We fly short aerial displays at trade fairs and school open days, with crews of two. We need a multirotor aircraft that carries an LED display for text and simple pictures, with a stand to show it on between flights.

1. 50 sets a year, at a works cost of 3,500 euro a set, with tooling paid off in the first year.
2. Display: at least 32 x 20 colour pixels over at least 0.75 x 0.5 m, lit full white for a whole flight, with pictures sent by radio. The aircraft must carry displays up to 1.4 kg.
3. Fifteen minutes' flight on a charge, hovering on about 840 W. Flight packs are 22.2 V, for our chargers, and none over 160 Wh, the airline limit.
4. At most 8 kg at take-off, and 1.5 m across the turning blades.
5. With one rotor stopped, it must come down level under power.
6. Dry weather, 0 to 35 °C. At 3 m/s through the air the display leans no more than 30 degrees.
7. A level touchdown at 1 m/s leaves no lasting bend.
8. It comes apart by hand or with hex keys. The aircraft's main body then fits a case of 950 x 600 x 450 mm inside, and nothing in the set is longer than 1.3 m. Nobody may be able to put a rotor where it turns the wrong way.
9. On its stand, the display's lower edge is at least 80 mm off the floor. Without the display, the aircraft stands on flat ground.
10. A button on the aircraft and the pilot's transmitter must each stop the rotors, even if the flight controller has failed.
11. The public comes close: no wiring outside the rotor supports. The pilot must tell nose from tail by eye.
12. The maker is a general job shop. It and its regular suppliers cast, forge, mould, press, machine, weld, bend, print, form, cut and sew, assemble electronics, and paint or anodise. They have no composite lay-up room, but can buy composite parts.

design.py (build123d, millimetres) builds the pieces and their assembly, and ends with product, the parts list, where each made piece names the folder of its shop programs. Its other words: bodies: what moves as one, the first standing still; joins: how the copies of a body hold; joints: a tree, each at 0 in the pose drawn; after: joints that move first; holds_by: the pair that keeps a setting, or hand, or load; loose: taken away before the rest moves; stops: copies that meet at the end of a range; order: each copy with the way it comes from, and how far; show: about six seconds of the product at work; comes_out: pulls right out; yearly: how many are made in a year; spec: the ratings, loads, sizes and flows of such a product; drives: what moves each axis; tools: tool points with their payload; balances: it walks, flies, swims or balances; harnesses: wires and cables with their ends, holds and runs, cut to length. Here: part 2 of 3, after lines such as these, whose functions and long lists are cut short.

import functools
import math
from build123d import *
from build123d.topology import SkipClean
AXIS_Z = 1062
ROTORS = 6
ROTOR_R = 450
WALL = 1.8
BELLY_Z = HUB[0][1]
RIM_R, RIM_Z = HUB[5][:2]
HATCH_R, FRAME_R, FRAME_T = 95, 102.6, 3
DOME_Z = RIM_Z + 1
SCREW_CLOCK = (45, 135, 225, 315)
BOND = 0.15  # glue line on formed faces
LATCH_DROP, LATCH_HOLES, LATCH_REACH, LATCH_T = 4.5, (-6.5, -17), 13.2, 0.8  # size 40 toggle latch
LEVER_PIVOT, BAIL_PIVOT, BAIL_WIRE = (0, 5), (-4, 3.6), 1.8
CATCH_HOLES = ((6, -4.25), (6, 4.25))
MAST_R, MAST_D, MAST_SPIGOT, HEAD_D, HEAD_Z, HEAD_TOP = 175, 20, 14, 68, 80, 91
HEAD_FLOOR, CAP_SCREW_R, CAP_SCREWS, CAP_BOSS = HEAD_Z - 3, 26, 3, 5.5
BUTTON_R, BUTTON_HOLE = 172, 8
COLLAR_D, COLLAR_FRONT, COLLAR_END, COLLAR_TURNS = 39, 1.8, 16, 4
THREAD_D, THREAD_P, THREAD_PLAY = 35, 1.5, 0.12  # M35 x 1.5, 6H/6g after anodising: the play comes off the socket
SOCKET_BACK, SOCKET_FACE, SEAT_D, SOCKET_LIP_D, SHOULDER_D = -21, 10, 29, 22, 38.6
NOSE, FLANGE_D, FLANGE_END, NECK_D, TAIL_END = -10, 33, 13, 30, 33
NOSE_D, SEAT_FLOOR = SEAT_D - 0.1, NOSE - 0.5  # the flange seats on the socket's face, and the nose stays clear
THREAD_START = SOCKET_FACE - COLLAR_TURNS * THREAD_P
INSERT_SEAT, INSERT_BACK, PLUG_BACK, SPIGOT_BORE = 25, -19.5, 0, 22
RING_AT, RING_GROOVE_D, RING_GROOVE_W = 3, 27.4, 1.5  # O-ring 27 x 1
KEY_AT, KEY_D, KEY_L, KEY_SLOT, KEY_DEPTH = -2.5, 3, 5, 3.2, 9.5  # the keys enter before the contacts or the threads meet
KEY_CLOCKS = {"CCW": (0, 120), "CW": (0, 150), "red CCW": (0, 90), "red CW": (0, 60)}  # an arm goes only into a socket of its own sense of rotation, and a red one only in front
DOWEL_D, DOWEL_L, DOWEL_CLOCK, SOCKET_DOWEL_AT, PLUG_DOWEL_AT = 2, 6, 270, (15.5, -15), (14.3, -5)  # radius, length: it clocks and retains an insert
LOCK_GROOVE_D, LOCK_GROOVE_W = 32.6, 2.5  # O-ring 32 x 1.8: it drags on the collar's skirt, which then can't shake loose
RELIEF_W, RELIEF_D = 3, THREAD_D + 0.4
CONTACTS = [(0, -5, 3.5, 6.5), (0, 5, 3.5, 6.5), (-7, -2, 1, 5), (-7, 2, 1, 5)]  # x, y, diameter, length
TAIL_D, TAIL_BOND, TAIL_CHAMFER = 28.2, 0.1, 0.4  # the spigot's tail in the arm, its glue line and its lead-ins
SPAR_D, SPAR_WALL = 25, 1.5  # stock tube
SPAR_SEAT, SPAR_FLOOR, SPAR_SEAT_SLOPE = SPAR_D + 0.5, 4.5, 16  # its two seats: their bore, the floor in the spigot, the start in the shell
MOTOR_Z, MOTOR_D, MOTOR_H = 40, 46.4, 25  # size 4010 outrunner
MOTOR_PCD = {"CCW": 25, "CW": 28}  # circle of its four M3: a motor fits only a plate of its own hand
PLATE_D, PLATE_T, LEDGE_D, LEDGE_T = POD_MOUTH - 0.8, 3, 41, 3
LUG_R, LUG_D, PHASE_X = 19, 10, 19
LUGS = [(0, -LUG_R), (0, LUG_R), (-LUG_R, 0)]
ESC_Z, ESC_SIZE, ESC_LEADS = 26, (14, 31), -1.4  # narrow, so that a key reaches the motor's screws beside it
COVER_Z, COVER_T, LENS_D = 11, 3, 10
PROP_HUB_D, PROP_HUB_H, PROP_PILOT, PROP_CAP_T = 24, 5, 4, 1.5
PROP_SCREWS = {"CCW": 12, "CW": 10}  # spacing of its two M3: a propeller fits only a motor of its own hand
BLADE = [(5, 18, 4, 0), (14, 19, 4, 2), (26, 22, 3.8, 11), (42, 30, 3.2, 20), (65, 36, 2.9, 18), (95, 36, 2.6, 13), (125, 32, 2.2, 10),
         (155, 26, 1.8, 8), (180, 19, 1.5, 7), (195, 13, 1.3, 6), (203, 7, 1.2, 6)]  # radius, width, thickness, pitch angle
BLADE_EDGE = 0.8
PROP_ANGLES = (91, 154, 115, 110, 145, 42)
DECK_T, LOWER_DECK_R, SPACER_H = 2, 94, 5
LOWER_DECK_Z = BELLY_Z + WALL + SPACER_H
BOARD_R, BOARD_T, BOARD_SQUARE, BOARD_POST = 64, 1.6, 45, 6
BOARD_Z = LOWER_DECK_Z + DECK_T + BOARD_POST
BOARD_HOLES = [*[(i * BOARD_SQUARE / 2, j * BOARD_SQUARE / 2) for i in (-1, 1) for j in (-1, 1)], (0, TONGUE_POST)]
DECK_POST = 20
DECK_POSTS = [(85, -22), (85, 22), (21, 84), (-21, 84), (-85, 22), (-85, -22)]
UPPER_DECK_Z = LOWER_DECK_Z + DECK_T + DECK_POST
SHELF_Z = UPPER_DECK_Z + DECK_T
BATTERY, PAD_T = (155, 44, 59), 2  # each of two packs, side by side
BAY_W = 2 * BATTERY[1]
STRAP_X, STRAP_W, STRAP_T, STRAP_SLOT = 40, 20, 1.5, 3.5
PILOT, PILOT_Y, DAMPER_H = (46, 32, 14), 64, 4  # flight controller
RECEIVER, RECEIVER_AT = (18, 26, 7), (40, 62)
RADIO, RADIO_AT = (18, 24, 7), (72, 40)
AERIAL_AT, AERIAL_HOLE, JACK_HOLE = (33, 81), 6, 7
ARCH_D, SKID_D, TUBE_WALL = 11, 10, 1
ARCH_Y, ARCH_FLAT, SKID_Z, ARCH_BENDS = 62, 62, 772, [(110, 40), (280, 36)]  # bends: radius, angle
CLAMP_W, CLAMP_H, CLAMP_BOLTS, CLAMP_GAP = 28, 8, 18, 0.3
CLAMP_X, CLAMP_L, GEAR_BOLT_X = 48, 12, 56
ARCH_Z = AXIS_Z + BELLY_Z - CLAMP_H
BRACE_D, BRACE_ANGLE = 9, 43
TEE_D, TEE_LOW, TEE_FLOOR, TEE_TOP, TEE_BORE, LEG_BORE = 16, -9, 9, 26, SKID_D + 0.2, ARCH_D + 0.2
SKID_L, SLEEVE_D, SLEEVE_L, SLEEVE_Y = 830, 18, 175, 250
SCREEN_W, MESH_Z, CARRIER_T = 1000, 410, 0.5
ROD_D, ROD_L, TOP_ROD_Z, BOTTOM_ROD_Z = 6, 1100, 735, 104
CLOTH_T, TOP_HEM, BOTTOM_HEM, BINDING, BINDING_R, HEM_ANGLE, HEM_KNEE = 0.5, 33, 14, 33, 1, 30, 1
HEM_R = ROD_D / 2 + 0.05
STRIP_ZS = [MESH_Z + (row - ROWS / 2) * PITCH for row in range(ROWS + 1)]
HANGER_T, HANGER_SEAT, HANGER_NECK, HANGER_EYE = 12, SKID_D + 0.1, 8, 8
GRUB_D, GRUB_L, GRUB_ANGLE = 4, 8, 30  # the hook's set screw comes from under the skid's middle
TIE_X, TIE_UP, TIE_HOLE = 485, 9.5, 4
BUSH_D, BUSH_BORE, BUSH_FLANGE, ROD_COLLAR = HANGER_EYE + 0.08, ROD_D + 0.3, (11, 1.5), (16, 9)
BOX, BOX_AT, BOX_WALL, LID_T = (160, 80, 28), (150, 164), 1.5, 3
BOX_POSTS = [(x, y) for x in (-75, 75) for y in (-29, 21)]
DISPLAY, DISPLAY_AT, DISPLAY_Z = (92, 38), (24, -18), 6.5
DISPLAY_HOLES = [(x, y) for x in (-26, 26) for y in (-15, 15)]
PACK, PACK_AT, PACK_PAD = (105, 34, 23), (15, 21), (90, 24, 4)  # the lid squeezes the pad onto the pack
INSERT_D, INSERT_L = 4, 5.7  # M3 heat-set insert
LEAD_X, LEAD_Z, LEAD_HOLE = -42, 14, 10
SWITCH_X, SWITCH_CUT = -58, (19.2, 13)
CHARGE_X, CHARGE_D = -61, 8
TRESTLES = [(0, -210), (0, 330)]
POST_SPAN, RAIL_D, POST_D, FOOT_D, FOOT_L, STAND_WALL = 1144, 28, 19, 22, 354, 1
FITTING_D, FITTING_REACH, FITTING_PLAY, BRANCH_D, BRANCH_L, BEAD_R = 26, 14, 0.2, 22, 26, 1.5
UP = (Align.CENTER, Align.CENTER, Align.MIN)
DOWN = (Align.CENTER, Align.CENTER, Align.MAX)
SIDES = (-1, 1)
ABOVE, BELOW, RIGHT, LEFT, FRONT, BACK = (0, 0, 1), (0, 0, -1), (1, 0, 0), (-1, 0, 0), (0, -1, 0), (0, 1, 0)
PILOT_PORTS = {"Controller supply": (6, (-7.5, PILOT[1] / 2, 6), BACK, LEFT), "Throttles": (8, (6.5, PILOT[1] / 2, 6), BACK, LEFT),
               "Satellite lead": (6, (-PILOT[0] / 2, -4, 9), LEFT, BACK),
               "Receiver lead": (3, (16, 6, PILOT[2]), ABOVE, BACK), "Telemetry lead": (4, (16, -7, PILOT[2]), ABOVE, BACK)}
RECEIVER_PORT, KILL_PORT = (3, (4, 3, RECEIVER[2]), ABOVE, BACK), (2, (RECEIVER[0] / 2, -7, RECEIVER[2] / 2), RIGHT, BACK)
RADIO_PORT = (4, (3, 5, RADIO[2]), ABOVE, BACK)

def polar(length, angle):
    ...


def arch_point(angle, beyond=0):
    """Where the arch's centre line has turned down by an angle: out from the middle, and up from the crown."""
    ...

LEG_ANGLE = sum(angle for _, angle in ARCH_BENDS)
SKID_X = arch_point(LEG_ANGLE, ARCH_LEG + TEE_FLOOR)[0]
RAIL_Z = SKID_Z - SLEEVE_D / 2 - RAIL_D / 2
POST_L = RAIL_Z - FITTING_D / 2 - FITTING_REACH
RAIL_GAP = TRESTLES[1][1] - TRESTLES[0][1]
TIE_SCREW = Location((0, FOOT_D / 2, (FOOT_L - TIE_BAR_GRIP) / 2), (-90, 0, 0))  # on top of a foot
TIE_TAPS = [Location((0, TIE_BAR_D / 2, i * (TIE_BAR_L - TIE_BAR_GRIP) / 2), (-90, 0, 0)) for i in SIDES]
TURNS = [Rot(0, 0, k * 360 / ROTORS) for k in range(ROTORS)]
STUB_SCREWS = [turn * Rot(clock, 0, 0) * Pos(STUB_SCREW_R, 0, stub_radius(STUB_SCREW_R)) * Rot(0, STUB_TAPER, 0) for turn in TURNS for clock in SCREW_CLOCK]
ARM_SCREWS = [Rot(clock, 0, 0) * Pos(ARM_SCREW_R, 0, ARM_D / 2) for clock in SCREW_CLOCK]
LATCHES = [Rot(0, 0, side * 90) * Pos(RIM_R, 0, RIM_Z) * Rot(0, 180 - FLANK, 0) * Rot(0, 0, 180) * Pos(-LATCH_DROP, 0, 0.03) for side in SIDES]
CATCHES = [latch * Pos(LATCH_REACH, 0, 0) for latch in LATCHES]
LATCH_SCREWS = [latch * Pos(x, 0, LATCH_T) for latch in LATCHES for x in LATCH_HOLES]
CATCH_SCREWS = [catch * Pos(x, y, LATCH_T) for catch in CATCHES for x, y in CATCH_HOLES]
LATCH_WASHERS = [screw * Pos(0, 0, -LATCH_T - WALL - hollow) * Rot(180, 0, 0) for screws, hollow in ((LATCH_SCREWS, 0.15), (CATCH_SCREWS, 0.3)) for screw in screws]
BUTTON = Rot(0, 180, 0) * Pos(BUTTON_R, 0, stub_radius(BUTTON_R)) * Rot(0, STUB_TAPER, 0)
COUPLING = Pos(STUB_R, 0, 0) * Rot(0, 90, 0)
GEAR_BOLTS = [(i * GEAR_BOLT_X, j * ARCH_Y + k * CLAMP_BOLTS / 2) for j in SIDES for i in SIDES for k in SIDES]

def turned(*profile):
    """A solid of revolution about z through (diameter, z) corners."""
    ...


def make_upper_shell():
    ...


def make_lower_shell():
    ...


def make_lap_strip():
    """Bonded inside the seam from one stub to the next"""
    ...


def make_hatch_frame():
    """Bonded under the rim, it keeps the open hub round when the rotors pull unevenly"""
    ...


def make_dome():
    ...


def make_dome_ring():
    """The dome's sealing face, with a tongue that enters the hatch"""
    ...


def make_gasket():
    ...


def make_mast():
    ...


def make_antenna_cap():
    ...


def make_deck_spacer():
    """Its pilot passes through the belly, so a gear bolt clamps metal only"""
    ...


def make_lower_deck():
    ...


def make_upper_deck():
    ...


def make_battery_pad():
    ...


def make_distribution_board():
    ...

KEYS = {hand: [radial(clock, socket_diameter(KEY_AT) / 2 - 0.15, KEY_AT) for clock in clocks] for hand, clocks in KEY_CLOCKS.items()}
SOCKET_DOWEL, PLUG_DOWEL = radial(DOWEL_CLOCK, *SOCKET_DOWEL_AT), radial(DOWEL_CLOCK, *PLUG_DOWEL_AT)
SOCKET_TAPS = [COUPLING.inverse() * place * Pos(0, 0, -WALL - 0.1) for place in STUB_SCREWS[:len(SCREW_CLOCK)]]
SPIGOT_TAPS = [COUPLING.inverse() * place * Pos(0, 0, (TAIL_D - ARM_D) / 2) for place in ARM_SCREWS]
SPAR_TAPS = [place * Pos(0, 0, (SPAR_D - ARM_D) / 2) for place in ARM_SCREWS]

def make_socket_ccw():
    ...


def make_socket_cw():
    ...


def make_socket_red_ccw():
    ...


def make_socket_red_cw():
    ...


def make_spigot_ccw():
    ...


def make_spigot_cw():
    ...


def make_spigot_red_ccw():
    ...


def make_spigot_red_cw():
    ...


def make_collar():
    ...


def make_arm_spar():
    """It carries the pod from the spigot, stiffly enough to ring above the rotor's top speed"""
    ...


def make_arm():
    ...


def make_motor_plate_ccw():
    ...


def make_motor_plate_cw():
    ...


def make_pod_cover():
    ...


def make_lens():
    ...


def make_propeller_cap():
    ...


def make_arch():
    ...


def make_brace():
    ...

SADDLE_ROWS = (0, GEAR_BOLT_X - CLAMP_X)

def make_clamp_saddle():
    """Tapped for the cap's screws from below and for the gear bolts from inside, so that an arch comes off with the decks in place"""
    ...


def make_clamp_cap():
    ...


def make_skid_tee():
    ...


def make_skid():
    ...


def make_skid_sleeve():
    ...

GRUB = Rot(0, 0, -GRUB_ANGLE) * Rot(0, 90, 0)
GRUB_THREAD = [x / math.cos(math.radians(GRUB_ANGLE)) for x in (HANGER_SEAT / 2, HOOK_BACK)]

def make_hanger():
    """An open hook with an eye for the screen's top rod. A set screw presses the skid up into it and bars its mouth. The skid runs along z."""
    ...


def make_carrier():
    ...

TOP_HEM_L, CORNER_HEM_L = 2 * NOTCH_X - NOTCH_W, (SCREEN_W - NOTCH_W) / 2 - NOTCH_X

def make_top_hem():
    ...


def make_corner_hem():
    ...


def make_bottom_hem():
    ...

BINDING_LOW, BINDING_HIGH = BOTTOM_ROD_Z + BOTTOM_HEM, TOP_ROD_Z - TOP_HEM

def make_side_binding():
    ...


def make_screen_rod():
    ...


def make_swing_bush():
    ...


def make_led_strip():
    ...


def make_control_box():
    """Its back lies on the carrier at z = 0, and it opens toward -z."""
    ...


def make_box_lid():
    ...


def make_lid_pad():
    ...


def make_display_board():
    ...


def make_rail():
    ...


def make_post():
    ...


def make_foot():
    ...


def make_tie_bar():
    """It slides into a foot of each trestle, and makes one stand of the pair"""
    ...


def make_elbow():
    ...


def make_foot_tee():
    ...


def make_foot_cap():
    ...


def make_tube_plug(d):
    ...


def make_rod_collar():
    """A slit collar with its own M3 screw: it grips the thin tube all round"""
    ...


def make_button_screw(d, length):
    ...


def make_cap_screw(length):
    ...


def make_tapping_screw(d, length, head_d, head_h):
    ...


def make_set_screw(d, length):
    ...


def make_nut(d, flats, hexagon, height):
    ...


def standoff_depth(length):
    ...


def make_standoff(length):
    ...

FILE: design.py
def make_insert(length):
    return turned((3, 0), (INSERT_D, 0), (INSERT_D, -length), (3, -length))


def make_washer(d):
    return turned((d + 0.2, 0), (2 * d + 1, 0), (2 * d + 1, 0.5), (d + 0.2, 0.5))


def make_spring_pin(d, length):
    wall = d / 5
    blank = turned((d - 2 * wall, 0), (d - wall, 0), (d, -wall), (d, wall - length), (d - wall, -length), (d - 2 * wall, -length))
    with BuildPart() as pin:
        add(blank)
        Box(d, 0.12 * d, 2 * length, align=(Align.MIN, Align.CENTER, Align.CENTER), mode=Mode.SUBTRACT)
    return pin.part


def make_cable_tie():
    """It goes round the bottom hem's loop, which runs along x, and through the hole above it."""
    width, thickness, head = 2.5, 1, (4.7, 5, 3.6)
    radius = (TIE_UP - thickness / 2 + HEM_R + CLOTH_T) / 2
    centre = radius - HEM_R - CLOTH_T
    with BuildPart() as tie:
        with BuildSketch(Plane.YZ):
            with Locations((centre, 0)):
                Circle(radius + thickness)
                Circle(radius, mode=Mode.SUBTRACT)
        extrude(amount=width / 2, both=True)
        with BuildSketch(Plane((0, centre, -radius - 0.1))):
            RectangleRounded(*head[:2], 1)
        extrude(amount=-head[2])
    return tie.part


def make_o_ring(bore, cord):
    with BuildPart() as ring:
        Torus((bore + cord) / 2, cord / 2)
    return ring.part


def make_grommet(hole, bore, flange, panel):
    rim, back = hole + 2 * flange, -panel - flange
    return turned((bore, flange), (rim - 1, flange), (rim, flange - 0.5), (rim, 0), (hole, 0), (hole, -panel), (rim, -panel), (rim, back + 0.5), (rim - 1, back), (bore, back))


def insert_body(low, high, dowel):
    with BuildPart() as body:
        with Locations((0, 0, low)):
            Cylinder(INSERT_SEAT / 2 - 0.05, high - low, align=UP)
        chamfer(body.edges().filter_by(GeomType.CIRCLE), 0.3)
        with Locations(dowel):
            Cylinder(DOWEL_D / 2, DOWEL_L + 0.3, align=DOWN, mode=Mode.SUBTRACT)
    return body.part


def make_socket_insert():
    body = insert_body(INSERT_BACK, SEAT_FLOOR, SOCKET_DOWEL)
    with BuildPart() as insert:
        add(body)
        for x, y, d, length in CONTACTS:
            with Locations((x, y, SEAT_FLOOR)):
                CounterSinkHole(d / 2, d / 2 + 0.7, length, 60)
    return insert.part


def make_plug_insert():
    body = insert_body(NOSE, PLUG_BACK, PLUG_DOWEL)
    with BuildPart() as insert:
        add(body)
        for x, y, d, length in CONTACTS:
            with Locations((x, y, NOSE)):
                Cylinder(d / 2, length, align=DOWN)
        chamfer(insert.edges().filter_by(GeomType.CIRCLE).filter_by(lambda edge: edge.center().Z < NOSE - 1), 0.3)
    return insert.part


def make_motor_base(hand):
    with BuildPart() as base:
        with BuildSketch():
            Circle(20)
            with PolarLocations(20, 4):
                Circle(6.8, mode=Mode.SUBTRACT)
            with PolarLocations(MOTOR_PCD[hand] / 2, 4, 45):
                Circle(3 / 2, mode=Mode.SUBTRACT)
        extrude(amount=4)
        Cylinder(8, 20, align=UP)
        Hole(9.5 / 2)
        Cylinder(11 / 2, 7, align=UP, mode=Mode.SUBTRACT)  # seats of two 685 bearings
        with Locations((0, 0, 20)):
            Hole(11 / 2, 5)
    return base.part


def make_motor_stator():
    with BuildPart() as stator:
        with BuildSketch(Plane.XY.offset(8)):
            Circle(20)
            Circle(18.8, mode=Mode.SUBTRACT)
            with PolarLocations(19.5, 12, 15):
                Rectangle(3, 1.8, mode=Mode.SUBTRACT)
            with PolarLocations(14, 12):
                Rectangle(10.5, 2.6)
            Circle(10.5)
            Circle(8, mode=Mode.SUBTRACT)
        extrude(amount=10)
        with BuildSketch(*[Plane.YZ.rotated((0, 0, 30 * k)).offset(11.5) for k in range(12)]):
            with Locations((0, 13)):
                RectangleRounded(5.8, 14, 2.2)
        extrude(amount=6.8)
    return stator.part


def make_motor_bell(hand):
    can = turned((44, 4.5), (MOTOR_D, 4.5), (MOTOR_D, 22.5), (MOTOR_D - 3, 24), (18, 24), (18, MOTOR_H), (PROP_PILOT - 0.04, MOTOR_H), (PROP_PILOT - 0.04, 29.6), (3.2, 30), (0, 30),
                 (0, 0.3), (4.96, 0.3), (4.96, 1.3), (4, 1.3), (4, 1.95), (4.96, 1.95), (4.96, 20.05), (6.4, 20.05), (6.4, 20.6), (18, 20.6), (18, 22.3), (44, 22.3))
    with BuildPart() as bell:
        add(can)
        with BuildSketch(Plane.XY.offset(22)):
            with PolarLocations(14.8, 6, 30):
                RectangleRounded(9.6, 8.8, 1.6)
        extrude(amount=3, mode=Mode.SUBTRACT)
        with Locations((0, 0, 13)), PolarLocations(21.25, 14):
            Box(2, 7, 11)  # magnets
        with Locations((0, 0, MOTOR_H)), PolarLocations(PROP_SCREWS[hand] / 2, 4):
            Hole(3 / 2, 4)
    return bell.part


def make_motor_bearing():
    return turned((5, 0), (6.4, 0), (6.4, 0.3), (9.6, 0.3), (9.6, 0), (11, 0), (11, 5), (9.6, 5), (9.6, 4.7), (6.4, 4.7), (6.4, 5), (5, 5))


def make_motor_clip():
    with BuildPart() as clip:
        with BuildSketch():
            Circle(4)
            Circle(2, mode=Mode.SUBTRACT)
            Polygon((0, 0), (5, -4), (5, 4), align=None, mode=Mode.SUBTRACT)
        extrude(amount=0.6)
    return clip.part


def blade_line(width, thickness, angle, hand, side):
    """Points across a blade from leading to trailing edge: its back (1) or its face (-1)."""
    shares = [(0, 0), (0.08, 0.6), (0.3, 1), (0.65, 0.65), (1, 0)]
    slope = math.tan(math.radians(angle))
    return [(hand * (0.45 - s) * width, PROP_HUB_H / 2 + width * slope * (0.45 - s + 0.6 * s * (1 - s)) + side * (BLADE_EDGE + full * (thickness - BLADE_EDGE)) / 2) for s, full in shares]


def make_propeller(hand):
    with BuildPart() as blade:
        for r, *sizes in BLADE:
            with BuildSketch(Plane.YZ.offset(r)):
                with BuildLine():
                    back, face = Spline(*blade_line(*sizes, hand, 1)), Spline(*blade_line(*sizes, hand, -1))
                    Line(back @ 0, face @ 0)
                    Line(back @ 1, face @ 1)
                make_face()
        loft()
    with BuildPart() as prop:
        Cylinder(PROP_HUB_D / 2, PROP_HUB_H, rotation=(0, 0, 90), align=UP)
        with PolarLocations(0, 2):
            add(blade.part)
        with GridLocations(PROP_SCREWS["CCW" if hand > 0 else "CW"], 0, 2, 1):
            Hole(3.2 / 2)
        Hole(PROP_PILOT / 2)
    return prop.part


def make_speed_controller():
    with BuildPart() as esc:
        with BuildSketch():
            SlotCenterToCenter(2 * LUG_R, 7, rotation=90)
            with GridLocations(0, 2 * LUG_R, 1, 2):
                Circle(3.2 / 2, mode=Mode.SUBTRACT)
        extrude(amount=1)
        with Locations((0, 0, ESC_LEADS)):
            Box(*ESC_SIZE, 8)
        Cylinder(3, 7, align=DOWN)  # lamp
        with GridLocations(0, 4, 1, 7):
            Box(ESC_SIZE[0], 1.2, 6, align=UP)  # heat spreader
        with Locations((ESC_SIZE[0] / 2, 0, ESC_LEADS)):
            Box(12.4, 12, 5.8, mode=Mode.SUBTRACT)  # MR30 socket
    return esc.part


def make_case(size, corner, *ports):
    with BuildPart() as case:
        Box(*size, align=UP)
        fillet(case.edges(), corner)
        for pins, at, out, row in ports:
            with Locations(Plane(at, x_dir=row, z_dir=out)):
                Box(1.25 * pins + 1.6, 4.5, 3.3, align=DOWN, mode=Mode.SUBTRACT)
    return case.part


def make_damper():
    return turned((0, 0), (9, 0), (9, 1), (7, DAMPER_H / 2), (9, DAMPER_H - 1), (9, DAMPER_H), (0, DAMPER_H))


JACK_L = DECK_T + SPACER_H + WALL + 7


def make_radio():
    case = make_case(RADIO, 1, RADIO_PORT)
    with BuildPart() as radio:
        add(case)
        Cylinder(6.35 / 2, JACK_L, align=DOWN)  # SMA jack, 1/4-36
    return radio.part


def make_stub_antenna():
    return turned((0, -8), (6.35, -8), (6.35, 0), (9, 0), (9, -10), (7, -12), (7, -17), (11, -21), (11, -28), (6, -35), (0, -35))


def make_satellite_receiver():
    with BuildPart() as module:
        Cylinder(22.5, 3, align=UP)
        Box(25, 25, 8, align=UP)  # ceramic patch
    return module.part


def make_arming_button():
    return turned((0, -9), (BUTTON_HOLE - 0.2, -9), (BUTTON_HOLE - 0.2, 0.05), (13, 0.05), (12, 3), (8, 3), (7, 6), (0, 6))


def make_strap():
    height = BATTERY[2] + PAD_T + DECK_T
    with BuildPart() as strap:
        with BuildSketch(Plane.YZ):
            with Locations((0, height / 2)):
                RectangleRounded(BAY_W + 2 * STRAP_T, height + 2 * STRAP_T, 1 + STRAP_T)
                RectangleRounded(BAY_W, height, 1, mode=Mode.SUBTRACT)
        extrude(amount=STRAP_W / 2, both=True)
    return strap.part


def make_latch_base():
    width, ear, tail = 7.5, 2.7, -21
    with BuildPart() as base:
        with Locations(((ear + tail) / 2, 0)):
            Box(ear - tail, width, LATCH_T, align=UP)
        fillet(base.edges().filter_by(Axis.Z).group_by(Axis.X)[0], width / 3)
        with BuildSketch(Plane.XZ):
            Rectangle(2 * ear, LEVER_PIVOT[1], align=(Align.CENTER, Align.MIN))
            with Locations(LEVER_PIVOT):
                Circle(ear)
        extrude(amount=width / 2, both=True)
        with Locations((0, 0, LATCH_T)):
            Box(8, width - 2 * LATCH_T, 8, align=UP, mode=Mode.SUBTRACT)
        with Locations(*[(x, 0) for x in LATCH_HOLES]):
            Hole(2.7 / 2)
        with Locations((0, 0, LEVER_PIVOT[1])):
            Cylinder(1, 10.8, rotation=(90, 0, 0))
            with GridLocations(0, 10.2, 1, 2):
                Cylinder(1.6, 0.6, rotation=(90, 0, 0))
    return base.part


def make_latch_lever():
    with BuildPart() as lever:
        with BuildSketch(Plane.XZ):
            with Locations(LEVER_PIVOT):
                Circle(3.8)
            Polygon((0, 8.8), (-21, 8.8), (-25, 10.4), (-25, 9.6), (-21, 8), (-18, 7), (-5, 1.8), (0, 1.2), align=None)
            for at, pin in ((LEVER_PIVOT, 2), (BAIL_PIVOT, BAIL_WIRE)):
                with Locations(at):
                    Circle(pin / 2 + 0.05, mode=Mode.SUBTRACT)
        extrude(amount=4.7, both=True)
        with Locations((0, 0, 8), (25, 0, 12)):
            Box(50, 7.8, 12, align=DOWN, mode=Mode.SUBTRACT)
    return lever.part


def make_latch_bail():
    (back, height), half, front = BAIL_PIVOT, 6.6, LATCH_REACH + BAIL_WIRE / 2
    with BuildPart() as bail:
        with BuildLine(Plane.XY.offset(height)):
            FilletPolyline((back, -3.9), (back, -half), (front, -half), (front, half), (back, half), (back, 3.9), radius=1.4)
        with BuildSketch(Plane((back, -3.9, height), z_dir=(0, -1, 0))):
            Circle(BAIL_WIRE / 2)
        sweep()
    return bail.part


def make_catch():
    with BuildPart() as catch:
        with BuildSketch():
            with Locations((4.85, 0)):
                RectangleRounded(9.3, 15, 1.2)
            with Locations(*CATCH_HOLES):
                Circle(2.7 / 2, mode=Mode.SUBTRACT)
        extrude(amount=LATCH_T)
        with BuildSketch(Plane.XZ):
            with BuildLine():
                inner, outer = CenterArc((BAIL_WIRE, 4.95), BAIL_WIRE, 90, 90), CenterArc((BAIL_WIRE, 4.95), BAIL_WIRE + LATCH_T, 90, 90)
                Line(inner @ 0, outer @ 0)
                Polyline(outer @ 1, (-LATCH_T, 0), (2, 0), (2, LATCH_T), (0, LATCH_T), inner @ 1)
            make_face()
        extrude(amount=3.75, both=True)
    return catch.part


def make_rocker_switch():
    with BuildPart() as switch:
        Box(21, 15, 2, align=UP)
        Box(SWITCH_CUT[0] - 0.3, SWITCH_CUT[1] - 0.3, 12.5, align=DOWN)
        with BuildSketch(Plane.XZ):
            Polygon((9.4, -BOX_WALL + 0.1), (9.4, -8), (10.1, -BOX_WALL - 0.5), align=None)  # snap wedges
            mirror(about=Plane.YZ)
        extrude(amount=3, both=True)
        with BuildSketch(Plane.XZ):
            Polygon((-8, 2), (8, 2), (8, 2.4), (0, 2.6), (-7.5, 5), align=None)
        extrude(amount=5.5, both=True)
        with Locations((0, 0, -12.5), (-7, 0, -12.5)):
            Box(0.8, 4.8, 7.5, align=DOWN)
    return switch.part


def make_charge_socket():
    return turned((0, 1), (2, 1), (2, -9), (5.7, -9), (5.7, 2), (10, 2), (10, 0), (CHARGE_D, 0), (CHARGE_D, -8), (6.5, -8), (6.5, -13), (0, -13))


# ---------------------------------------------------------------- places

BODY = Pos(0, 0, AXIS_Z)
FLIP = Rot(180, 0, 0)
ARMS = [BODY * turn for turn in TURNS]
WHITE, RED = ARMS[:4], ARMS[4:]
COUPLINGS = [arm * COUPLING for arm in ARMS]
HANDS = ["CCW", "CW"] * (ROTORS // 2)
KEYINGS = [*HANDS[:len(WHITE)], *[f"red {hand}" for hand in HANDS[len(WHITE):]]]
PODS = [arm * Pos(ROTOR_R, 0, 0) for arm in ARMS]
MOTORS = [pod * Pos(0, 0, MOTOR_Z) for pod in PODS]
BELLS = [Pos(motor.position) * Rot(0, 0, angle) for motor, angle in zip(MOTORS, PROP_ANGLES)]
POD_POSTS = [pod * Pos(0, side * LUG_R, 0) for pod in PODS for side in SIDES]
TEES = [Pos(i * SKID_X, j * ARCH_Y, SKID_Z) * Rot(0, -i * (90 - LEG_ANGLE), 0) for i in SIDES for j in SIDES]
CLAMPS = [Pos(i * CLAMP_X, j * ARCH_Y, ARCH_Z) * Rot(0, 0, 90 - i * 90) for j in SIDES for i in SIDES]
HANGERS = [Pos(i * SKID_X, 0, SKID_Z) * Rot(90, 0, 0) for i in SIDES]
BATTERIES = [BODY * Pos(0, i * BATTERY[1] / 2, SHELF_Z + PAD_T) * Rot(0, 0, 90 - i * 90) for i in SIDES]
PILOT_PLACE = BODY * Pos(0, PILOT_Y, SHELF_Z + DAMPER_H)
RECEIVER_PLACE = BODY * Pos(*RECEIVER_AT, SHELF_Z)
RADIO_PLACE = BODY * Pos(*RADIO_AT, LOWER_DECK_Z + DECK_T) * Rot(0, 0, 30)
SCREEN = Rot(90, 0, 0)
BUSHES = [Plane((i * (SKID_X + HANGER_NECK / 2), 0, TOP_ROD_Z), x_dir=BACK, z_dir=(i, 0, 0)).location for i in SIDES]
ROD_COLLARS = [at * Pos(0, 0, BUSH_FLANGE[1] + 0.3 + ROD_COLLAR[1] / 2) for at in BUSHES]
BOX_PLACE = SCREEN * Pos(*BOX_AT, -CARRIER_T / 2)
DISPLAY_PLACE = BOX_PLACE * Pos(*DISPLAY_AT, -DISPLAY_Z) * Rot(0, 180, 0)
SWITCH_PLACE = BOX_PLACE * Pos(SWITCH_X, BOX[1] / 2, -LEAD_Z) * Rot(-90, 0, 0)
CHARGE_PLACE = BOX_PLACE * Pos(CHARGE_X, -BOX[1] / 2, -LEAD_Z) * Rot(90, 0, 0)
POSTS = [Pos(x + side * POST_SPAN / 2, y, 0) * Rot(0, 0, 90 + side * 90) for x, y in TRESTLES for side in SIDES]
FEET = [Pos(x + side * POST_SPAN / 2, y, FITTING_D / 2) * Rot(0, 0, turn) * Rot(90, 0, 0) for (x, y), turn in zip(TRESTLES, (180, 0)) for side in SIDES]  # z toward the other trestle

if __name__ == "__main__":
    rail, post, foot, elbow, foot_tee, foot_cap, tie_bar = make_rail(), make_post(), make_foot(), make_elbow(), make_foot_tee(), make_foot_cap(), make_tie_bar()
    lap_strip, collar, key_pin, dowel = make_lap_strip(), make_collar(), make_spring_pin(KEY_D, KEY_L), make_spring_pin(DOWEL_D, DOWEL_L)
    socket_ccw, socket_cw, spigot_ccw, spigot_cw = make_socket_ccw(), make_socket_cw(), make_spigot_ccw(), make_spigot_cw()
    spigot_seal, collar_ring, skid_plug, rod_plug = make_o_ring(27, 1), make_o_ring(32, 1.8), make_tube_plug(SKID_D), make_tube_plug(ROD_D)
    socket_insert, plug_insert, arm_shell, spar, lug_insert = make_socket_insert(), make_plug_insert(), make_arm(), make_arm_spar(), make_insert(LEDGE_T)
    plate_ccw, plate_cw, pod_cover, lens, speed_controller = make_motor_plate_ccw(), make_motor_plate_cw(), make_pod_cover(), make_lens(), make_speed_controller()
    base_ccw, base_cw, bell_ccw, bell_cw = make_motor_base("CCW"), make_motor_base("CW"), make_motor_bell("CCW"), make_motor_bell("CW")
    stator, bearing, clip = make_motor_stator(), make_motor_bearing(), make_motor_clip()
    ccw, cw, propeller_cap = make_propeller(1), make_propeller(-1), make_propeller_cap()
    arch, brace, tee, skid, sleeve = make_arch(), make_brace(), make_skid_tee(), make_skid(), make_skid_sleeve()
    saddle, clamp_cap, cable_tie, battery = make_clamp_saddle(), make_clamp_cap(), make_cable_tie(), make_case(BATTERY, 4)
    hanger, rod, bush, led_strip, binding, corner_hem = make_hanger(), make_screen_rod(), make_swing_bush(), make_led_strip(), make_side_binding(), make_corner_hem()
    latch_base, latch_lever, latch_bail, catch = make_latch_base(), make_latch_lever(), make_latch_bail(), make_catch()
    spacer, damper, strap, rod_collar, insert = make_deck_spacer(), make_damper(), make_strap(), make_rod_collar(), make_insert(INSERT_L)
    nut, lock_nut, washer, small_washer = make_nut(3, 5.5, 2.4, 2.4), make_nut(2.5, 5, 2, 2.75), make_washer(3), make_washer(2.5)
    board_post, deck_post, controller_post, cover_post = make_standoff(BOARD_POST), make_standoff(DECK_POST), make_standoff(10), make_standoff(12)
    m25x5, m25x8, m3x5, m3x6, m3x8, m3x10 = (make_button_screw(*size) for size in ((2.5, 5), (2.5, 8), (3, 5), (3, 6), (3, 8), (3, 10)))
    m3x14, m3x16, m4x4, grub = make_cap_screw(14), make_cap_screw(16), make_set_screw(4, 4), make_set_screw(GRUB_D, GRUB_L)
    small_tapper, tapper = make_tapping_screw(2.2, 6.5, 4.2, 1.8), make_tapping_screw(2.9, 9.5, 5.5, 2.4)
    assembly = Compound(children=[
        *[Pos(x, y, RAIL_Z) * Rot(0, 90, 0) * rail for x, y in TRESTLES],  # Rail
        *[at * Pos(0, 0, RAIL_Z - POST_L / 2) * post for at in POSTS],  # Post
        *[at * Pos(0, 0, RAIL_Z) * elbow for at in POSTS],  # Elbow
        *[at * Pos(0, 0, FITTING_D / 2) * foot_tee for at in POSTS],  # Foot tee
        *[at * foot for at in FEET],  # Foot
        *[at * Pos(0, 0, -FOOT_L / 2) * FLIP * foot_cap for at in FEET],  # Foot cap
        *[at * Pos(0, 0, RAIL_GAP / 2) * tie_bar for at in FEET[:2]],  # Tie bar
        *[at * TIE_SCREW * m3x8 for at in FEET],  # Tie screw
        BODY * make_lower_shell(),  # Lower shell-1
        BODY * make_upper_shell(),  # Upper shell-1
        *[arm * lap_strip for arm in ARMS],  # Lap strip
        BODY * Pos(0, 0, RIM_Z - WALL - BOND - FRAME_T) * make_hatch_frame(),  # Hatch frame-1
        BODY * make_dome(),  # Dome-1
        BODY * Pos(0, 0, DOME_Z) * make_dome_ring(),  # Dome ring-1
        BODY * Pos(0, 0, RIM_Z) * make_gasket(),  # Dome gasket-1
        *[BODY * at * latch_base for at in LATCHES],  # Latch base
        *[BODY * at * latch_lever for at in LATCHES],  # Latch lever
        *[BODY * at * latch_bail for at in LATCHES],  # Latch bail
        *[BODY * at * catch for at in CATCHES],  # Catch
        *[BODY * at * m25x8 for at in LATCH_SCREWS + CATCH_SCREWS],  # Latch screw
        *[BODY * at * small_washer for at in LATCH_WASHERS],  # Latch washer
        *[BODY * at * Pos(0, 0, 0.5) * lock_nut for at in LATCH_WASHERS],  # Latch nut
        BODY * Pos(-MAST_R, 0, 0) * make_mast(),  # Mast-1
        BODY * Pos(-MAST_R, 0, 0) * make_antenna_cap(),  # Antenna cap-1
        *[BODY * Pos(-MAST_R, 0, HEAD_FLOOR - 2) * at * FLIP * small_tapper for at in PolarLocations(CAP_SCREW_R, CAP_SCREWS)],  # Cap screw
        BODY * Pos(-MAST_R, 0, HEAD_FLOOR) * make_satellite_receiver(),  # Satellite receiver-1
        BODY * BUTTON * make_arming_button(),  # Arming button-1
        *[BODY * Pos(*at, BELLY_Z + WALL) * spacer for at in GEAR_BOLTS],  # Deck spacer
        BODY * Pos(0, 0, LOWER_DECK_Z) * make_lower_deck(),  # Lower deck-1
        *[BODY * Pos(*at, LOWER_DECK_Z + DECK_T) * board_post for at in BOARD_HOLES],  # Board post
        BODY * Pos(0, 0, BOARD_Z) * make_distribution_board(),  # Distribution board-1
        *[BODY * Pos(*at, BOARD_Z + BOARD_T) * m3x5 for at in BOARD_HOLES],  # Board screw
        *[BODY * Pos(*at, LOWER_DECK_Z + DECK_T) * deck_post for at in DECK_POSTS],  # Deck post
        *[BODY * Pos(*at, LOWER_DECK_Z) * FLIP * nut for at in BOARD_HOLES + DECK_POSTS],  # Post nut
        BODY * Pos(0, 0, UPPER_DECK_Z) * make_upper_deck(),  # Upper deck-1
        *[BODY * Pos(*at, SHELF_Z) * m3x6 for at in DECK_POSTS],  # Deck screw
        BODY * Pos(0, 0, SHELF_Z) * make_battery_pad(),  # Battery pad-1
        *[at * battery for at in BATTERIES],  # Flight battery
        *[BODY * Pos(i * STRAP_X, 0, UPPER_DECK_Z) * strap for i in SIDES],  # Battery strap
        *[BODY * Pos(i * 17, PILOT_Y + j * 10, SHELF_Z) * damper for i in SIDES for j in SIDES],  # Damper
        PILOT_PLACE * make_case(PILOT, 1.5, *PILOT_PORTS.values()),  # Flight controller-1
        RECEIVER_PLACE * make_case(RECEIVER, 1, RECEIVER_PORT, KILL_PORT),  # Control receiver-1
        RADIO_PLACE * make_radio(),  # Telemetry radio-1
        BODY * Pos(*RADIO_AT, BELLY_Z) * make_stub_antenna(),  # Stub antenna-1
        BODY * Pos(*AERIAL_AT, BELLY_Z) * FLIP * make_grommet(AERIAL_HOLE, 4, 1.5, WALL),  # Aerial grommet-1
        *[at * socket_ccw for at in COUPLINGS[0:4:2]],  # Socket CCW
        *[at * socket_cw for at in COUPLINGS[1:4:2]],  # Socket CW
        COUPLINGS[4] * make_socket_red_ccw(),  # Socket red CCW-1
        COUPLINGS[5] * make_socket_red_cw(),  # Socket red CW-1
        *[at * socket_insert for at in COUPLINGS],  # Socket insert
        *[BODY * at * m25x5 for at in STUB_SCREWS],  # Stub screw
        *[at * spigot_ccw for at in COUPLINGS[0:4:2]],  # Spigot CCW
        *[at * spigot_cw for at in COUPLINGS[1:4:2]],  # Spigot CW
        COUPLINGS[4] * make_spigot_red_ccw(),  # Spigot red CCW-1
        COUPLINGS[5] * make_spigot_red_cw(),  # Spigot red CW-1
        *[at * plug_insert for at in COUPLINGS],  # Plug insert
        *[at * collar for at in COUPLINGS],  # Collar
        *[at * Pos(0, 0, RING_AT) * spigot_seal for at in COUPLINGS],  # Spigot seal
        *[at * Pos(0, 0, THREAD_START - LOCK_GROOVE_W / 2) * collar_ring for at in COUPLINGS],  # Collar ring
        *[at * key * key_pin for at, keying in zip(COUPLINGS, KEYINGS) for key in KEYS[keying]],  # Key pin
        *[at * place * dowel for at in COUPLINGS for place in (SOCKET_DOWEL, PLUG_DOWEL)],  # Insert pin
        *[arm * arm_shell for arm in WHITE],  # White arm
        *[arm * arm_shell for arm in RED],  # Red arm
        *[arm * spar for arm in ARMS],  # Arm spar
        *[arm * at * m25x5 for arm in ARMS for at in ARM_SCREWS],  # Arm screw
        *[at * Pos(*lug) * FLIP * lug_insert for at in MOTORS for lug in LUGS],  # Lug insert
        *[at * Pos(0, 0, -PLATE_T) * plate_ccw for at in MOTORS[0::2]],  # Motor plate CCW
        *[at * Pos(0, 0, -PLATE_T) * plate_cw for at in MOTORS[1::2]],  # Motor plate CW
        *[at * Pos(*LUGS[-1], -PLATE_T) * FLIP * m3x6 for at in MOTORS],  # Plate screw
        *[at * base_ccw for at in MOTORS[0::2]],  # Motor base CCW
        *[at * base_cw for at in MOTORS[1::2]],  # Motor base CW
        *[at * stator for at in MOTORS],  # Motor stator
        *[at * Pos(0, 0, z) * bearing for at in MOTORS for z in (2, 15)],  # Motor bearing
        *[at * bell_ccw for at in BELLS[0::2]],  # Motor bell CCW
        *[at * bell_cw for at in BELLS[1::2]],  # Motor bell CW
        *[at * Pos(0, 0, 1.33) * clip for at in BELLS],  # Motor clip
        *[at * Pos(*polar(MOTOR_PCD[hand] / 2, clock), -PLATE_T) * FLIP * m3x6 for at, hand in zip(MOTORS, HANDS) for clock in SCREW_CLOCK],  # Motor screw
        *[at * Pos(0, 0, MOTOR_Z - PLATE_T) * FLIP * controller_post for at in POD_POSTS],  # Controller post
        *[pod * Pos(0, 0, ESC_Z) * speed_controller for pod in PODS],  # Speed controller
        *[at * Pos(0, 0, ESC_Z) * FLIP * cover_post for at in POD_POSTS],  # Cover post
        *[pod * Pos(0, 0, COVER_Z) * pod_cover for pod in PODS],  # Pod cover
        *[pod * Pos(0, 0, COVER_Z) * lens for pod in PODS],  # Lamp lens
        *[at * Pos(0, 0, COVER_Z) * FLIP * m3x8 for at in POD_POSTS],  # Cover screw
        *[at * Pos(0, 0, MOTOR_H) * ccw for at in BELLS[0::2]],  # Propeller CCW
        *[at * Pos(0, 0, MOTOR_H) * cw for at in BELLS[1::2]],  # Propeller CW
        *[at * Pos(0, 0, MOTOR_H + PROP_HUB_H) * propeller_cap for at in BELLS],  # Propeller cap
        *[at * Pos(i * PROP_SCREWS[hand] / 2, 0, MOTOR_H + PROP_HUB_H + PROP_CAP_T) * m3x10 for at, hand in zip(BELLS, HANDS) for i in SIDES],  # Propeller screw
        *[Pos(0, j * ARCH_Y, ARCH_Z) * arch for j in SIDES],  # Arch

        *[Rot(0, 0, turn) * Pos(arch_point(BRACE_ANGLE)[0], 0, ARCH_Z + arch_point(BRACE_ANGLE)[1]) * Rot(0, BRACE_ANGLE, 0) * brace for turn in (180, 0)],  # Brace
        *[at * saddle for at in CLAMPS],  # Clamp saddle
        *[at * FLIP * clamp_cap for at in CLAMPS],  # Clamp cap
        *[at * FLIP * Pos(0, k * CLAMP_BOLTS / 2, CLAMP_H) * m3x14 for at in CLAMPS for k in SIDES],  # Clamp screw
        *[BODY * Pos(*at, LOWER_DECK_Z + DECK_T) * m3x16 for at in GEAR_BOLTS],  # Gear bolt
        *[at * tee for at in TEES],  # Skid tee
        *[at * Pos(0, 0, TEE_LOW) * FLIP * m4x4 for at in TEES],  # Set screw
        *[Pos(i * SKID_X, 0, SKID_Z) * Rot(90, 0, 0) * skid for i in SIDES],  # Skid
        *[Pos(i * SKID_X, j * SLEEVE_Y, SKID_Z) * Rot(90, 0, 0) * sleeve for i in SIDES for j in SIDES],  # Skid sleeve
        *[Pos(i * SKID_X, j * SKID_L / 2, SKID_Z) * Rot(-j * 90, 0, 0) * skid_plug for i in SIDES for j in SIDES],  # Skid plug
        *[at * hanger for at in HANGERS],  # Hanger
        *[at * GRUB * Pos(0, 0, SKID_D / 2 + GRUB_L) * grub for at in HANGERS],  # Hanger screw
        *[Pos(0, 0, z) * Rot(0, 90, 0) * rod for z in (TOP_ROD_Z, BOTTOM_ROD_Z)],  # Screen rod
        *[Pos(i * ROD_L / 2, 0, z) * Rot(0, i * 90, 0) * rod_plug for z in (TOP_ROD_Z, BOTTOM_ROD_Z) for i in SIDES],  # Rod plug
        *[at * bush for at in BUSHES],  # Swing bush
        *[at * rod_collar for at in ROD_COLLARS],  # Rod collar
        SCREEN * Pos(0, 0, -CARRIER_T / 2) * make_carrier(),  # Screen carrier-1
        SCREEN * Pos(0, TOP_ROD_Z, 0) * make_top_hem(),  # Top hem-1
        *[SCREEN * Pos(i * (SCREEN_W - CORNER_HEM_L) / 2, TOP_ROD_Z, 0) * corner_hem for i in SIDES],  # Corner hem
        SCREEN * Pos(0, BOTTOM_ROD_Z, 0) * Rot(0, 0, 180) * make_bottom_hem(),  # Bottom hem-1
        *[SCREEN * Pos(i * TIE_X, BOTTOM_ROD_Z, 0) * cable_tie for i in SIDES],  # Hem tie
        *[SCREEN * Pos(i * (SCREEN_W / 2 - BINDING_R - CLOTH_T), (BINDING_LOW + BINDING_HIGH) / 2, 0) * Rot(0, 0, -i * 90) * binding for i in SIDES],  # Side binding
        *[SCREEN * Pos(0, z, CARRIER_T / 2) * led_strip for z in STRIP_ZS],  # LED strip
        BOX_PLACE * make_control_box(),  # Control box-1
        *[BOX_PLACE * Pos(*at, CARRIER_T) * washer for at in BOX_POSTS],  # Box washer
        *[BOX_PLACE * Pos(*at, CARRIER_T + 0.5) * tapper for at in BOX_POSTS],  # Box screw
        DISPLAY_PLACE * make_display_board(),  # Display board-1
        *[DISPLAY_PLACE * Pos(*at, BOARD_T) * small_tapper for at in DISPLAY_HOLES],  # Display screw
        BOX_PLACE * Pos(*PACK_AT, -BOX_WALL) * FLIP * make_case(PACK, 3),  # Screen battery-1
        SWITCH_PLACE * make_rocker_switch(),  # Screen switch-1
        CHARGE_PLACE * make_charge_socket(),  # Charge socket-1
        CHARGE_PLACE * Pos(0, 0, -BOX_WALL) * FLIP * make_nut(CHARGE_D, 10, 2, 2),  # Socket nut-1
        BOX_PLACE * Pos(LEAD_X, -BOX[1] / 2, -LEAD_Z) * Rot(90, 0, 0) * make_grommet(LEAD_HOLE, 7, 2, BOX_WALL),  # Lead grommet-1
        *[BOX_PLACE * Pos(*at, -BOX[2]) * FLIP * insert for at in BOX_POSTS],  # Lid insert
        BOX_PLACE * Pos(0, 0, -BOX[2] - LID_T) * make_box_lid(),  # Box lid-1
        BOX_PLACE * Pos(*PACK_AT, -BOX[2]) * make_lid_pad(),  # Lid pad-1
        *[BOX_PLACE * Pos(*at, -BOX[2] - LID_T) * FLIP * m3x8 for at in BOX_POSTS],  # Lid screw
    ])


# ---------------------------------------------------------------- product


def copies(name, count, group=0):
    return [f"{name}-{group * count + n + 1}" for n in range(count)]


def spot(place, *at):
    return [round(v, 2) for v in (place * Pos(*at)).position]


def way(place, *along):
    return [round(v, 5) for v in (place * Pos(*along)).position - place.position]


def made(folder, material, finish, **words):
    return {"folder": folder, "material": material, "finish": finish, **words}


def bought(name, material, finish, grams, **words):
    return {"bought": name, "material": material, "finish": finish, "grams": grams, **words}


def thread(d, pitch, start, end, male=False):
    return {"male": male, "d": d, "pitch": pitch, "from": list(start), "to": list(end)}


def tapped(places, low, high, d=3, pitch=0.5):
    return [thread(d, pitch, (*at, low), (*at, high)) for at in places]


def standoff_entry(length, material, finish, grams):
    return bought(f"male-female hexagon standoff M3 x {length} + 6, 5.5 across flats, {material}", material, finish, grams,
                  threads=[thread(3, 0.5, (0, 0, -0.75), (0, 0, -6), True), thread(3, 0.5, (0, 0, length), (0, 0, length - standoff_depth(length)))])


def put(names, along=(0, 0, 1), travel=30, **words):
    return {"put": [names] if isinstance(names, str) else names, "from": list(along), "travel": travel, **words}


def driven(names, places, travel=10):
    return [put(name, way(place, 0, 0, 1), travel) for name, place in zip(names, places)]


def arm_of(n):
    return f"White arm-{n}" if n <= len(WHITE) else f"Red arm-{n - len(WHITE)}"


def handed(piece, n):
    if piece in ("Socket", "Spigot") and n > len(WHITE):
        return f"{piece} {KEYINGS[n - 1]}-1"
    return f"{piece} {HANDS[n - 1]}-{(n + 1) // 2}"


ALUMINIUM, POLE_ALLOY, BLACK, BRIGHT = "aluminium 6061-T6", "aluminium 7075-T6", "black anodised", "aluminium"
MOTOR = ("brushless outrunner motor 4010, 370 KV, shaft 4, 22 A, on two 685 ball bearings, propeller holes tapped 4 deep; "
         "CCW: propeller holes 12 apart, base holes on a 25 circle; CW: 10 apart, on a 28 circle")
LATCH = "toggle latch 40 x 15, wire bail, zinc steel, 200 N"
NUMBERS = range(1, ROTORS + 1)

# Machine screws without a lock nut have a nylon locking patch, and the posts' studs and the set screws threadlocker; they are listed plain
pieces = {
    "Rail": made("rail", "mild steel S235", "#ee6f1c paint"),
    "Post": made("post", "stainless steel 304", "stainless steel"),
    "Foot": made("foot", "stainless steel 304", "stainless steel"),
    "Elbow": bought("socket-weld tube elbow 28 to 19, polished", "stainless steel 304", "chrome", 125),
    "Foot tee": bought("socket-weld tube tee 22 to 19, polished", "stainless steel 304", "chrome", 70),
    "Foot cap": bought("tube end cap 22", "ABS", "chrome", 4),
    "Tie bar": made("tie_bar", ALUMINIUM, BRIGHT, threads=[thread(3, 0.5, spot(at, 0, 0, 0), spot(at, 0, 0, -9)) for at in TIE_TAPS]),
    "Tie screw": {"bought": "ISO7380 M3x8"},
    "Lower shell": made("lower_shell", "PC", "white paint"),
    "Upper shell": made("upper_shell", "PC", "white paint"),
    "Dome": made("dome", "PC", "white paint"),
    "Lap strip": made("lap_strip", "PA12", "white plastic"),
    "Hatch frame": made("hatch_frame", ALUMINIUM, BLACK),
    "Dome ring": made("dome_ring", "PA12", "white plastic"),
    "Dome gasket": made("gasket", "foam", "light grey foam"),
    "Latch base": bought(LATCH, "zinc steel", "zinc steel", 1.8),
    "Latch lever": bought(LATCH, "zinc steel", "zinc steel", 2.5),
    "Latch bail": bought(LATCH, "zinc steel", "zinc steel", 1.1),
    "Catch": bought("catch plate for toggle latch 40, 15 wide, zinc steel, 250 N", "zinc steel", "zinc steel", 1.1),
    "Latch screw": {"bought": "ISO7380 M2.5x8"},  # bedded in silicone
    "Latch washer": {"bought": "ISO7089 M2.5"},
    "Latch nut": {"bought": "ISO10511 M2.5"},
    "Mast": made("mast", "PA12", "white paint"),
    "Antenna cap": made("antenna_cap", "PA12", "white paint"),
    "Cap screw": {"bought": "TAPPING 2.2x6.5", "finish": "stainless steel"},
    "Satellite receiver": bought("GNSS receiver module with patch aerial, compass and lead, 45 across, 5 V 0.3 W", "FR4", "green plastic", 20),
    "Arming button": bought("sealed latching push button 8 mm with leads, 30 V 0.1 A", "PC", "white plastic", 3),
    "Deck spacer": made("deck_spacer", ALUMINIUM, BRIGHT),
    "Lower deck": made("lower_deck", ALUMINIUM, BLACK),
    "Upper deck": made("upper_deck", ALUMINIUM, BLACK),
    "Board post": standoff_entry(BOARD_POST, "brass", "brass", 1.41),
    "Deck post": standoff_entry(DECK_POST, "aluminium", BRIGHT, 1.4),
    "Post nut": {"bought": "ISO4032 M3"},
    "Distribution board": made("distribution_board", "FR4", "black plastic"),
    "Board screw": {"bought": "ISO7380 M3x5"},
    "Deck screw": {"bought": "ISO7380 M3x6"},
    "Battery pad": made("battery_pad", "foam", "black foam"),
    "Flight battery": bought("lithium polymer battery pack 6S 22.2 V 6 Ah 25 C, with protection board, thermistor and anti-spark XT90 lead", "lithium polymer", "#2d3b55 plastic", 800),
    "Battery strap": bought("hook-and-loop strap 20 x 400", "fabric", "red fabric", 5, flexible=True),
    "Damper": bought("self-adhesive gel damper 9 x 4", "rubber", "blue rubber", 0.3),
    "Flight controller": bought("flight controller with gyroscopes, accelerometers and barometer, 5 V 2.5 W", "ABS", "dark grey plastic", 32),
    "Control receiver": bought("2.4 GHz control receiver with a switched logic output and two U.FL aerial sockets, 5 V 0.4 W", "ABS", "black plastic", 8),
    "Telemetry radio": bought("telemetry radio with SMA jack, 5 V 1 W", "aluminium", "dark grey paint", 12, threads=[thread(6.35, 0.706, (0, 0, 7 - JACK_L), (0, 0, -JACK_L), True)]),
    "Stub antenna": bought("stub antenna, SMA", "ABS", "black plastic", 5, threads=[thread(6.35, 0.706, (0, 0, 0), (0, 0, -8))]),
    "Aerial grommet": bought("rubber grommet for a 6 mm hole, 6 x 4, 1.5 mm panel", "rubber", "black rubber", 0.23, flexible=True),  # its groove spreads to the wall
    **{f"Socket {hand}": made(f"socket_{hand.lower().replace(' ', '_')}", ALUMINIUM, BLACK, threads=[thread(THREAD_D, THREAD_P, (0, 0, RELIEF_W), (0, 0, SOCKET_FACE), True),
                                                                                  *[thread(2.5, 0.45, spot(at, 0, 0, 0), spot(at, 0, 0, -6.2)) for at in SOCKET_TAPS]])
       for hand in KEY_CLOCKS},
    **{f"Spigot {hand}": made(f"spigot_{hand.lower().replace(' ', '_')}", ALUMINIUM, "#c9a35a anodised", threads=[thread(2.5, 0.45, spot(at, 0, 0, 0), spot(at, 0, 0, (SPAR_SEAT - TAIL_D) / 2)) for at in SPIGOT_TAPS])
       for hand in KEY_CLOCKS},
    "Collar": made("collar", ALUMINIUM, BLACK, threads=[thread(THREAD_D, THREAD_P, (0, 0, COLLAR_FRONT), (0, 0, FLANGE_END - RELIEF_W))]),
    "Socket insert": bought("circular connector insert 25 with locating hole and leads, 2 power 40 A + 2 signal, female, floating contacts", "PBT", "black plastic", 7),
    "Plug insert": bought("circular connector insert 25 with locating hole and leads, 2 power 40 A + 2 signal, male", "PBT", "black plastic", 6),
    "Stub screw": {"bought": "ISO7380 M2.5x5", "finish": "stainless steel"},
    "Arm screw": {"bought": "ISO7380 M2.5x5", "finish": "stainless steel"},  # tightened to 0.15 N m; its thread runs through spigot and spar, which are tapped as a pair
    "Spigot seal": {"bought": "ORING 27x1"},
    "Collar ring": {"bought": "ORING 32x1.8"},
    "Key pin": bought("slotted spring pin ISO 8752 3 x 5, heavy duty, 6.32 kN", "spring steel", "oiled spring steel", 0.16, flexible=True),
    "Insert pin": bought("slotted spring pin ISO 8752 2 x 6, heavy duty, 2.82 kN", "spring steel", "oiled spring steel", 0.09, flexible=True),
    "White arm": made("arm", "PA12", "white paint"),
    "Red arm": made("arm", "PA12", "#b80d22 paint"),
    "Arm spar": made("arm_spar", ALUMINIUM, BRIGHT, threads=[thread(2.5, 0.45, spot(at, 0, 0, 0), spot(at, 0, 0, -SPAR_WALL)) for at in SPAR_TAPS]),
    "Lug insert": {"bought": f"INSERT M3x{LEDGE_T}"},
    "Plate screw": {"bought": "ISO7380 M3x6"},
    **{f"Motor plate {hand}": made(f"motor_plate_{hand.lower()}", ALUMINIUM, BLACK) for hand in MOTOR_PCD},
    **{f"Motor base {hand}": bought(MOTOR, "aluminium 7075", BLACK, 15, threads=tapped([polar(MOTOR_PCD[hand] / 2, clock) for clock in SCREW_CLOCK], 0, 4))
       for hand in MOTOR_PCD},
    "Motor stator": bought(MOTOR, "copper on silicon steel", "copper", 56),
    "Motor bearing": bought(MOTOR, "bearing steel", "steel", 1.9),
    **{f"Motor bell {hand}": bought(MOTOR, "aluminium and steel", "grey anodised", 43, threads=tapped([polar(PROP_SCREWS[hand] / 2, 90 * k) for k in range(4)], MOTOR_H, MOTOR_H - 4))
       for hand in PROP_SCREWS},
    "Motor clip": bought(MOTOR, "spring steel", "blackened steel", 0.15),
    "Motor screw": {"bought": "ISO7380 M3x6"},
    "Controller post": standoff_entry(10, "aluminium", BRIGHT, 0.72),
    "Cover post": standoff_entry(12, "aluminium", BRIGHT, 0.85),
    "Speed controller": bought("sensorless brushless speed controller 40 A, 6S 25.2 V, with heat spreader, MR30 socket and position light", "aluminium", "blue anodised", 14),
    "Pod cover": made("pod_cover", "ABS", "black plastic"),
    "Lamp lens": made("lens", "acrylic", "clear"),
    "Cover screw": {"bought": "ISO7380 M3x8", "finish": "blackened steel"},
    **{f"Propeller {hand}": bought(f"carbon-epoxy propeller 16 x 5.4 {hand}, balanced, solid hub with 4 pilot and two holes {PROP_SCREWS[hand]} apart", "carbon fibre", "black plastic", 27)
       for hand in PROP_SCREWS},
    "Propeller cap": made("propeller_cap", ALUMINIUM, BLACK),
    "Propeller screw": {"bought": "ISO7380 M3x10", "finish": "blackened steel"},
    "Arch": made("arch", POLE_ALLOY, BLACK),
    "Brace": made("brace", "PA12", "black plastic"),
    "Clamp saddle": made("clamp_saddle", ALUMINIUM, BLACK, threads=tapped([(x, k * CLAMP_BOLTS / 2) for x in SADDLE_ROWS for k in SIDES], CLAMP_GAP, CLAMP_H)),
    "Clamp cap": made("clamp_cap", ALUMINIUM, BLACK),
    "Clamp screw": {"bought": "ISO4762 M3x14", "finish": "blackened steel"},
    "Gear bolt": {"bought": "ISO4762 M3x16", "finish": "blackened steel"},
    "Skid tee": made("skid_tee", ALUMINIUM, BRIGHT, threads=[thread(4, 0.7, (0, 0, TEE_LOW), (0, 0, -SKID_D / 2))]),
    "Set screw": {"bought": "ISO4026 M4x4"},
    "Skid": made("skid", POLE_ALLOY, BLACK),
    "Skid sleeve": made("skid_sleeve", "foam", "black foam"),
    "Skid plug": bought("tube end plug for tube dia. 10 x 1", "ABS", "black plastic", 0.6),
    "Hanger": made("hanger", ALUMINIUM, BLACK, threads=[thread(GRUB_D, 0.7, *[spot(GRUB, 0, 0, z) for z in GRUB_THREAD])]),
    "Hanger screw": {"bought": f"ISO4026 M{GRUB_D}x{GRUB_L}", "finish": "blackened steel"},
    "Screen rod": made("screen_rod", POLE_ALLOY, BLACK),
    "Rod plug": bought("tube end plug for tube dia. 6 x 1", "ABS", "black plastic", 0.2),
    "Rod collar": bought("slit clamp collar 6 x 16 x 9 with M3 screw", "aluminium", BLACK, 4.5),
    "Swing bush": made("swing_bush", "PA6", "black plastic"),
    "Screen carrier": made("carrier", "PET", "black plastic"),
    "Top hem": made("top_hem", "fabric", "black fabric"),
    "Corner hem": made("corner_hem", "fabric", "black fabric"),
    "Bottom hem": made("bottom_hem", "fabric", "black fabric"),
    "Hem tie": bought("cable tie 2.5 x 100, nylon, 80 N", "PA66", "light grey plastic", 0.3, flexible=True),
    "Side binding": made("side_binding", "fabric", "black fabric"),
    "LED strip": made("led_strip", "FR4", "black plastic"),
    "Control box": made("control_box", "PA12", "black plastic"),
    "Box lid": made("box_lid", "ABS", "black plastic"),
    "Box washer": {"bought": "ISO7089 M3", "finish": "blackened steel"},
    "Box screw": {"bought": "TAPPING 2.9x9.5", "finish": "blackened steel"},
    "Lid screw": {"bought": "ISO7380 M3x8", "finish": "blackened steel"},
    "Lid insert": {"bought": f"INSERT M3x{INSERT_L}"},
    "Lid pad": made("lid_pad", "foam", "black foam"),
    "Display board": made("display_board", "FR4", "green plastic"),
    "Display screw": {"bought": "TAPPING 2.2x6.5"},
    "Screen battery": bought("lithium polymer battery pack 3S 11.1 V 2.2 Ah, with balancing protection board, thermistor, charge lead and XT30 lead", "lithium polymer", "#2d3b55 plastic", 170),
    "Screen switch": bought("snap-in rocker switch 21 x 15, 1-pole, 10 A", "PA66", "black plastic", 4),
    "Charge socket": {"bought": "JACK 5.5x2.1"},  # for a 12.6 V 1 A charger
    "Socket nut": bought("panel nut M8 x 1, 10 across flats, 2 high", "brass", "nickel", 0.6, threads=tapped([(0, 0)], 0, 2, CHARGE_D, 1)),
    "Lead grommet": bought("rubber grommet for a 10 mm hole, 10 x 7, 1.5 mm panel", "rubber", "black rubber", 0.5, flexible=True),
}

SHELLS = ["Lower shell-1", "Upper shell-1"]
STRIPS = copies("LED strip", len(STRIP_ZS))
TOP_HEMS = ["Top hem-1", *copies("Corner hem", 2)]
SCREEN_COUNTS = {"Screen carrier": 1, "Screen rod": 2, "Top hem": 1, "Corner hem": 2, "Bottom hem": 1, "Side binding": 2, "LED strip": len(STRIP_ZS),
                 "Control box": 1, "Box lid": 1, "Box washer": 4, "Box screw": 4, "Lid screw": 4, "Display board": 1, "Display screw": 4, "Screen battery": 1,
                 "Screen switch": 1, "Lead grommet": 1, "Lid insert": 4, "Lid pad": 1, "Rod plug": 4, "Rod collar": 2, "Hem tie": 2, "Charge socket": 1, "Socket nut": 1}

joins = [
    *[[f"{a}-{n}", f"{b}-{n}", "weld"] for n in range(1, 5) for a, b in (("Foot tee", "Foot"), ("Post", "Foot tee"), ("Elbow", "Post"))],
    *[[f"Elbow-{n}", f"Rail-{(n + 1) // 2}", "glue"] for n in range(1, 5)],
    *[[f"Foot cap-{n}", f"Foot-{n}", "glue"] for n in range(1, 5)],
    [*SHELLS, "glue"],
    *[[name, half, "glue"] for n in NUMBERS for name in (f"Lap strip-{n}", handed("Socket", n)) for half in SHELLS],
    ["Dome ring-1", "Dome-1", "glue"], ["Dome gasket-1", "Upper shell-1", "glue"], ["Hatch frame-1", "Upper shell-1", "glue"],
    *[[name, "Lower shell-1", "glue"] for name in copies("Deck spacer", len(GEAR_BOLTS))],
    ["Mast-1", "Upper shell-1", "glue"], ["Arming button-1", "Lower shell-1", "glue"],
    ["Battery pad-1", "Upper deck-1", "glue"], ["Aerial grommet-1", "Lower shell-1", "snap"],
    # The small modules stand on foam tape and self-adhesive gel, which peel off
    ["Satellite receiver-1", "Mast-1", "glue"], ["Control receiver-1", "Upper deck-1", "glue"], ["Telemetry radio-1", "Lower deck-1", "glue"],
    *[[name, other, "glue"] for name in copies("Damper", 4) for other in ("Upper deck-1", "Flight controller-1")],
    # The straps close by hook and loop
    *[[name, other, "tie"] for name in copies("Battery strap", 2) for other in ("Upper deck-1", *copies("Flight battery", 2))],
    *[join for n in NUMBERS for insert, shell_name, pin in ((f"Socket insert-{n}", handed("Socket", n), 2 * n - 1), (f"Plug insert-{n}", handed("Spigot", n), 2 * n))
      for join in ([insert, shell_name, "glue"], [f"Insert pin-{pin}", shell_name, "press"])],
    *[[name, handed("Socket", n), "press"] for n in NUMBERS for name in copies("Key pin", 2, n - 1)],
    *[[handed("Spigot", n), arm_of(n), "glue"] for n in NUMBERS], *[[f"Lamp lens-{n}", f"Pod cover-{n}", "glue"] for n in NUMBERS],
    # The spars are bonded with toughened epoxy, and cure in a jig that holds the motor's seat level.
    *[[f"Arm spar-{n}", other, "glue"] for n in NUMBERS for other in (handed("Spigot", n), arm_of(n))],
    *[[name, other, "glue"] for name in copies("Brace", 2) for other in copies("Arch", 2)],
    *[[f"Skid tee-{k + 1}", f"Arch-{k % 2 + 1}", "glue"] for k in range(4)],
    *[[f"{name}-{k + 1}", f"Skid-{k // 2 + 1}", "glue"] for k in range(4) for name in ("Skid sleeve", "Skid plug")],
    *[[name, "Screen carrier-1", "sew"] for name in (*TOP_HEMS, "Bottom hem-1", *copies("Side binding", 2))],
    *[[name, "Bottom hem-1", "tie"] for name in copies("Hem tie", 2)],
    ["Screen rod-2", "Bottom hem-1", "glue"], *[[f"Rod plug-{k + 1}", f"Screen rod-{k // 2 + 1}", "glue"] for k in range(4)],
    *[[f"Swing bush-{n}", f"Hanger-{n}", "press"] for n in (1, 2)], *[[name, "Screen rod-1", "clamp"] for name in copies("Rod collar", 2)],
    *[[name, "Screen carrier-1", "glue"] for name in STRIPS],
    ["Screen switch-1", "Control box-1", "snap"], ["Lead grommet-1", "Control box-1", "snap"], ["Lid pad-1", "Box lid-1", "glue"],
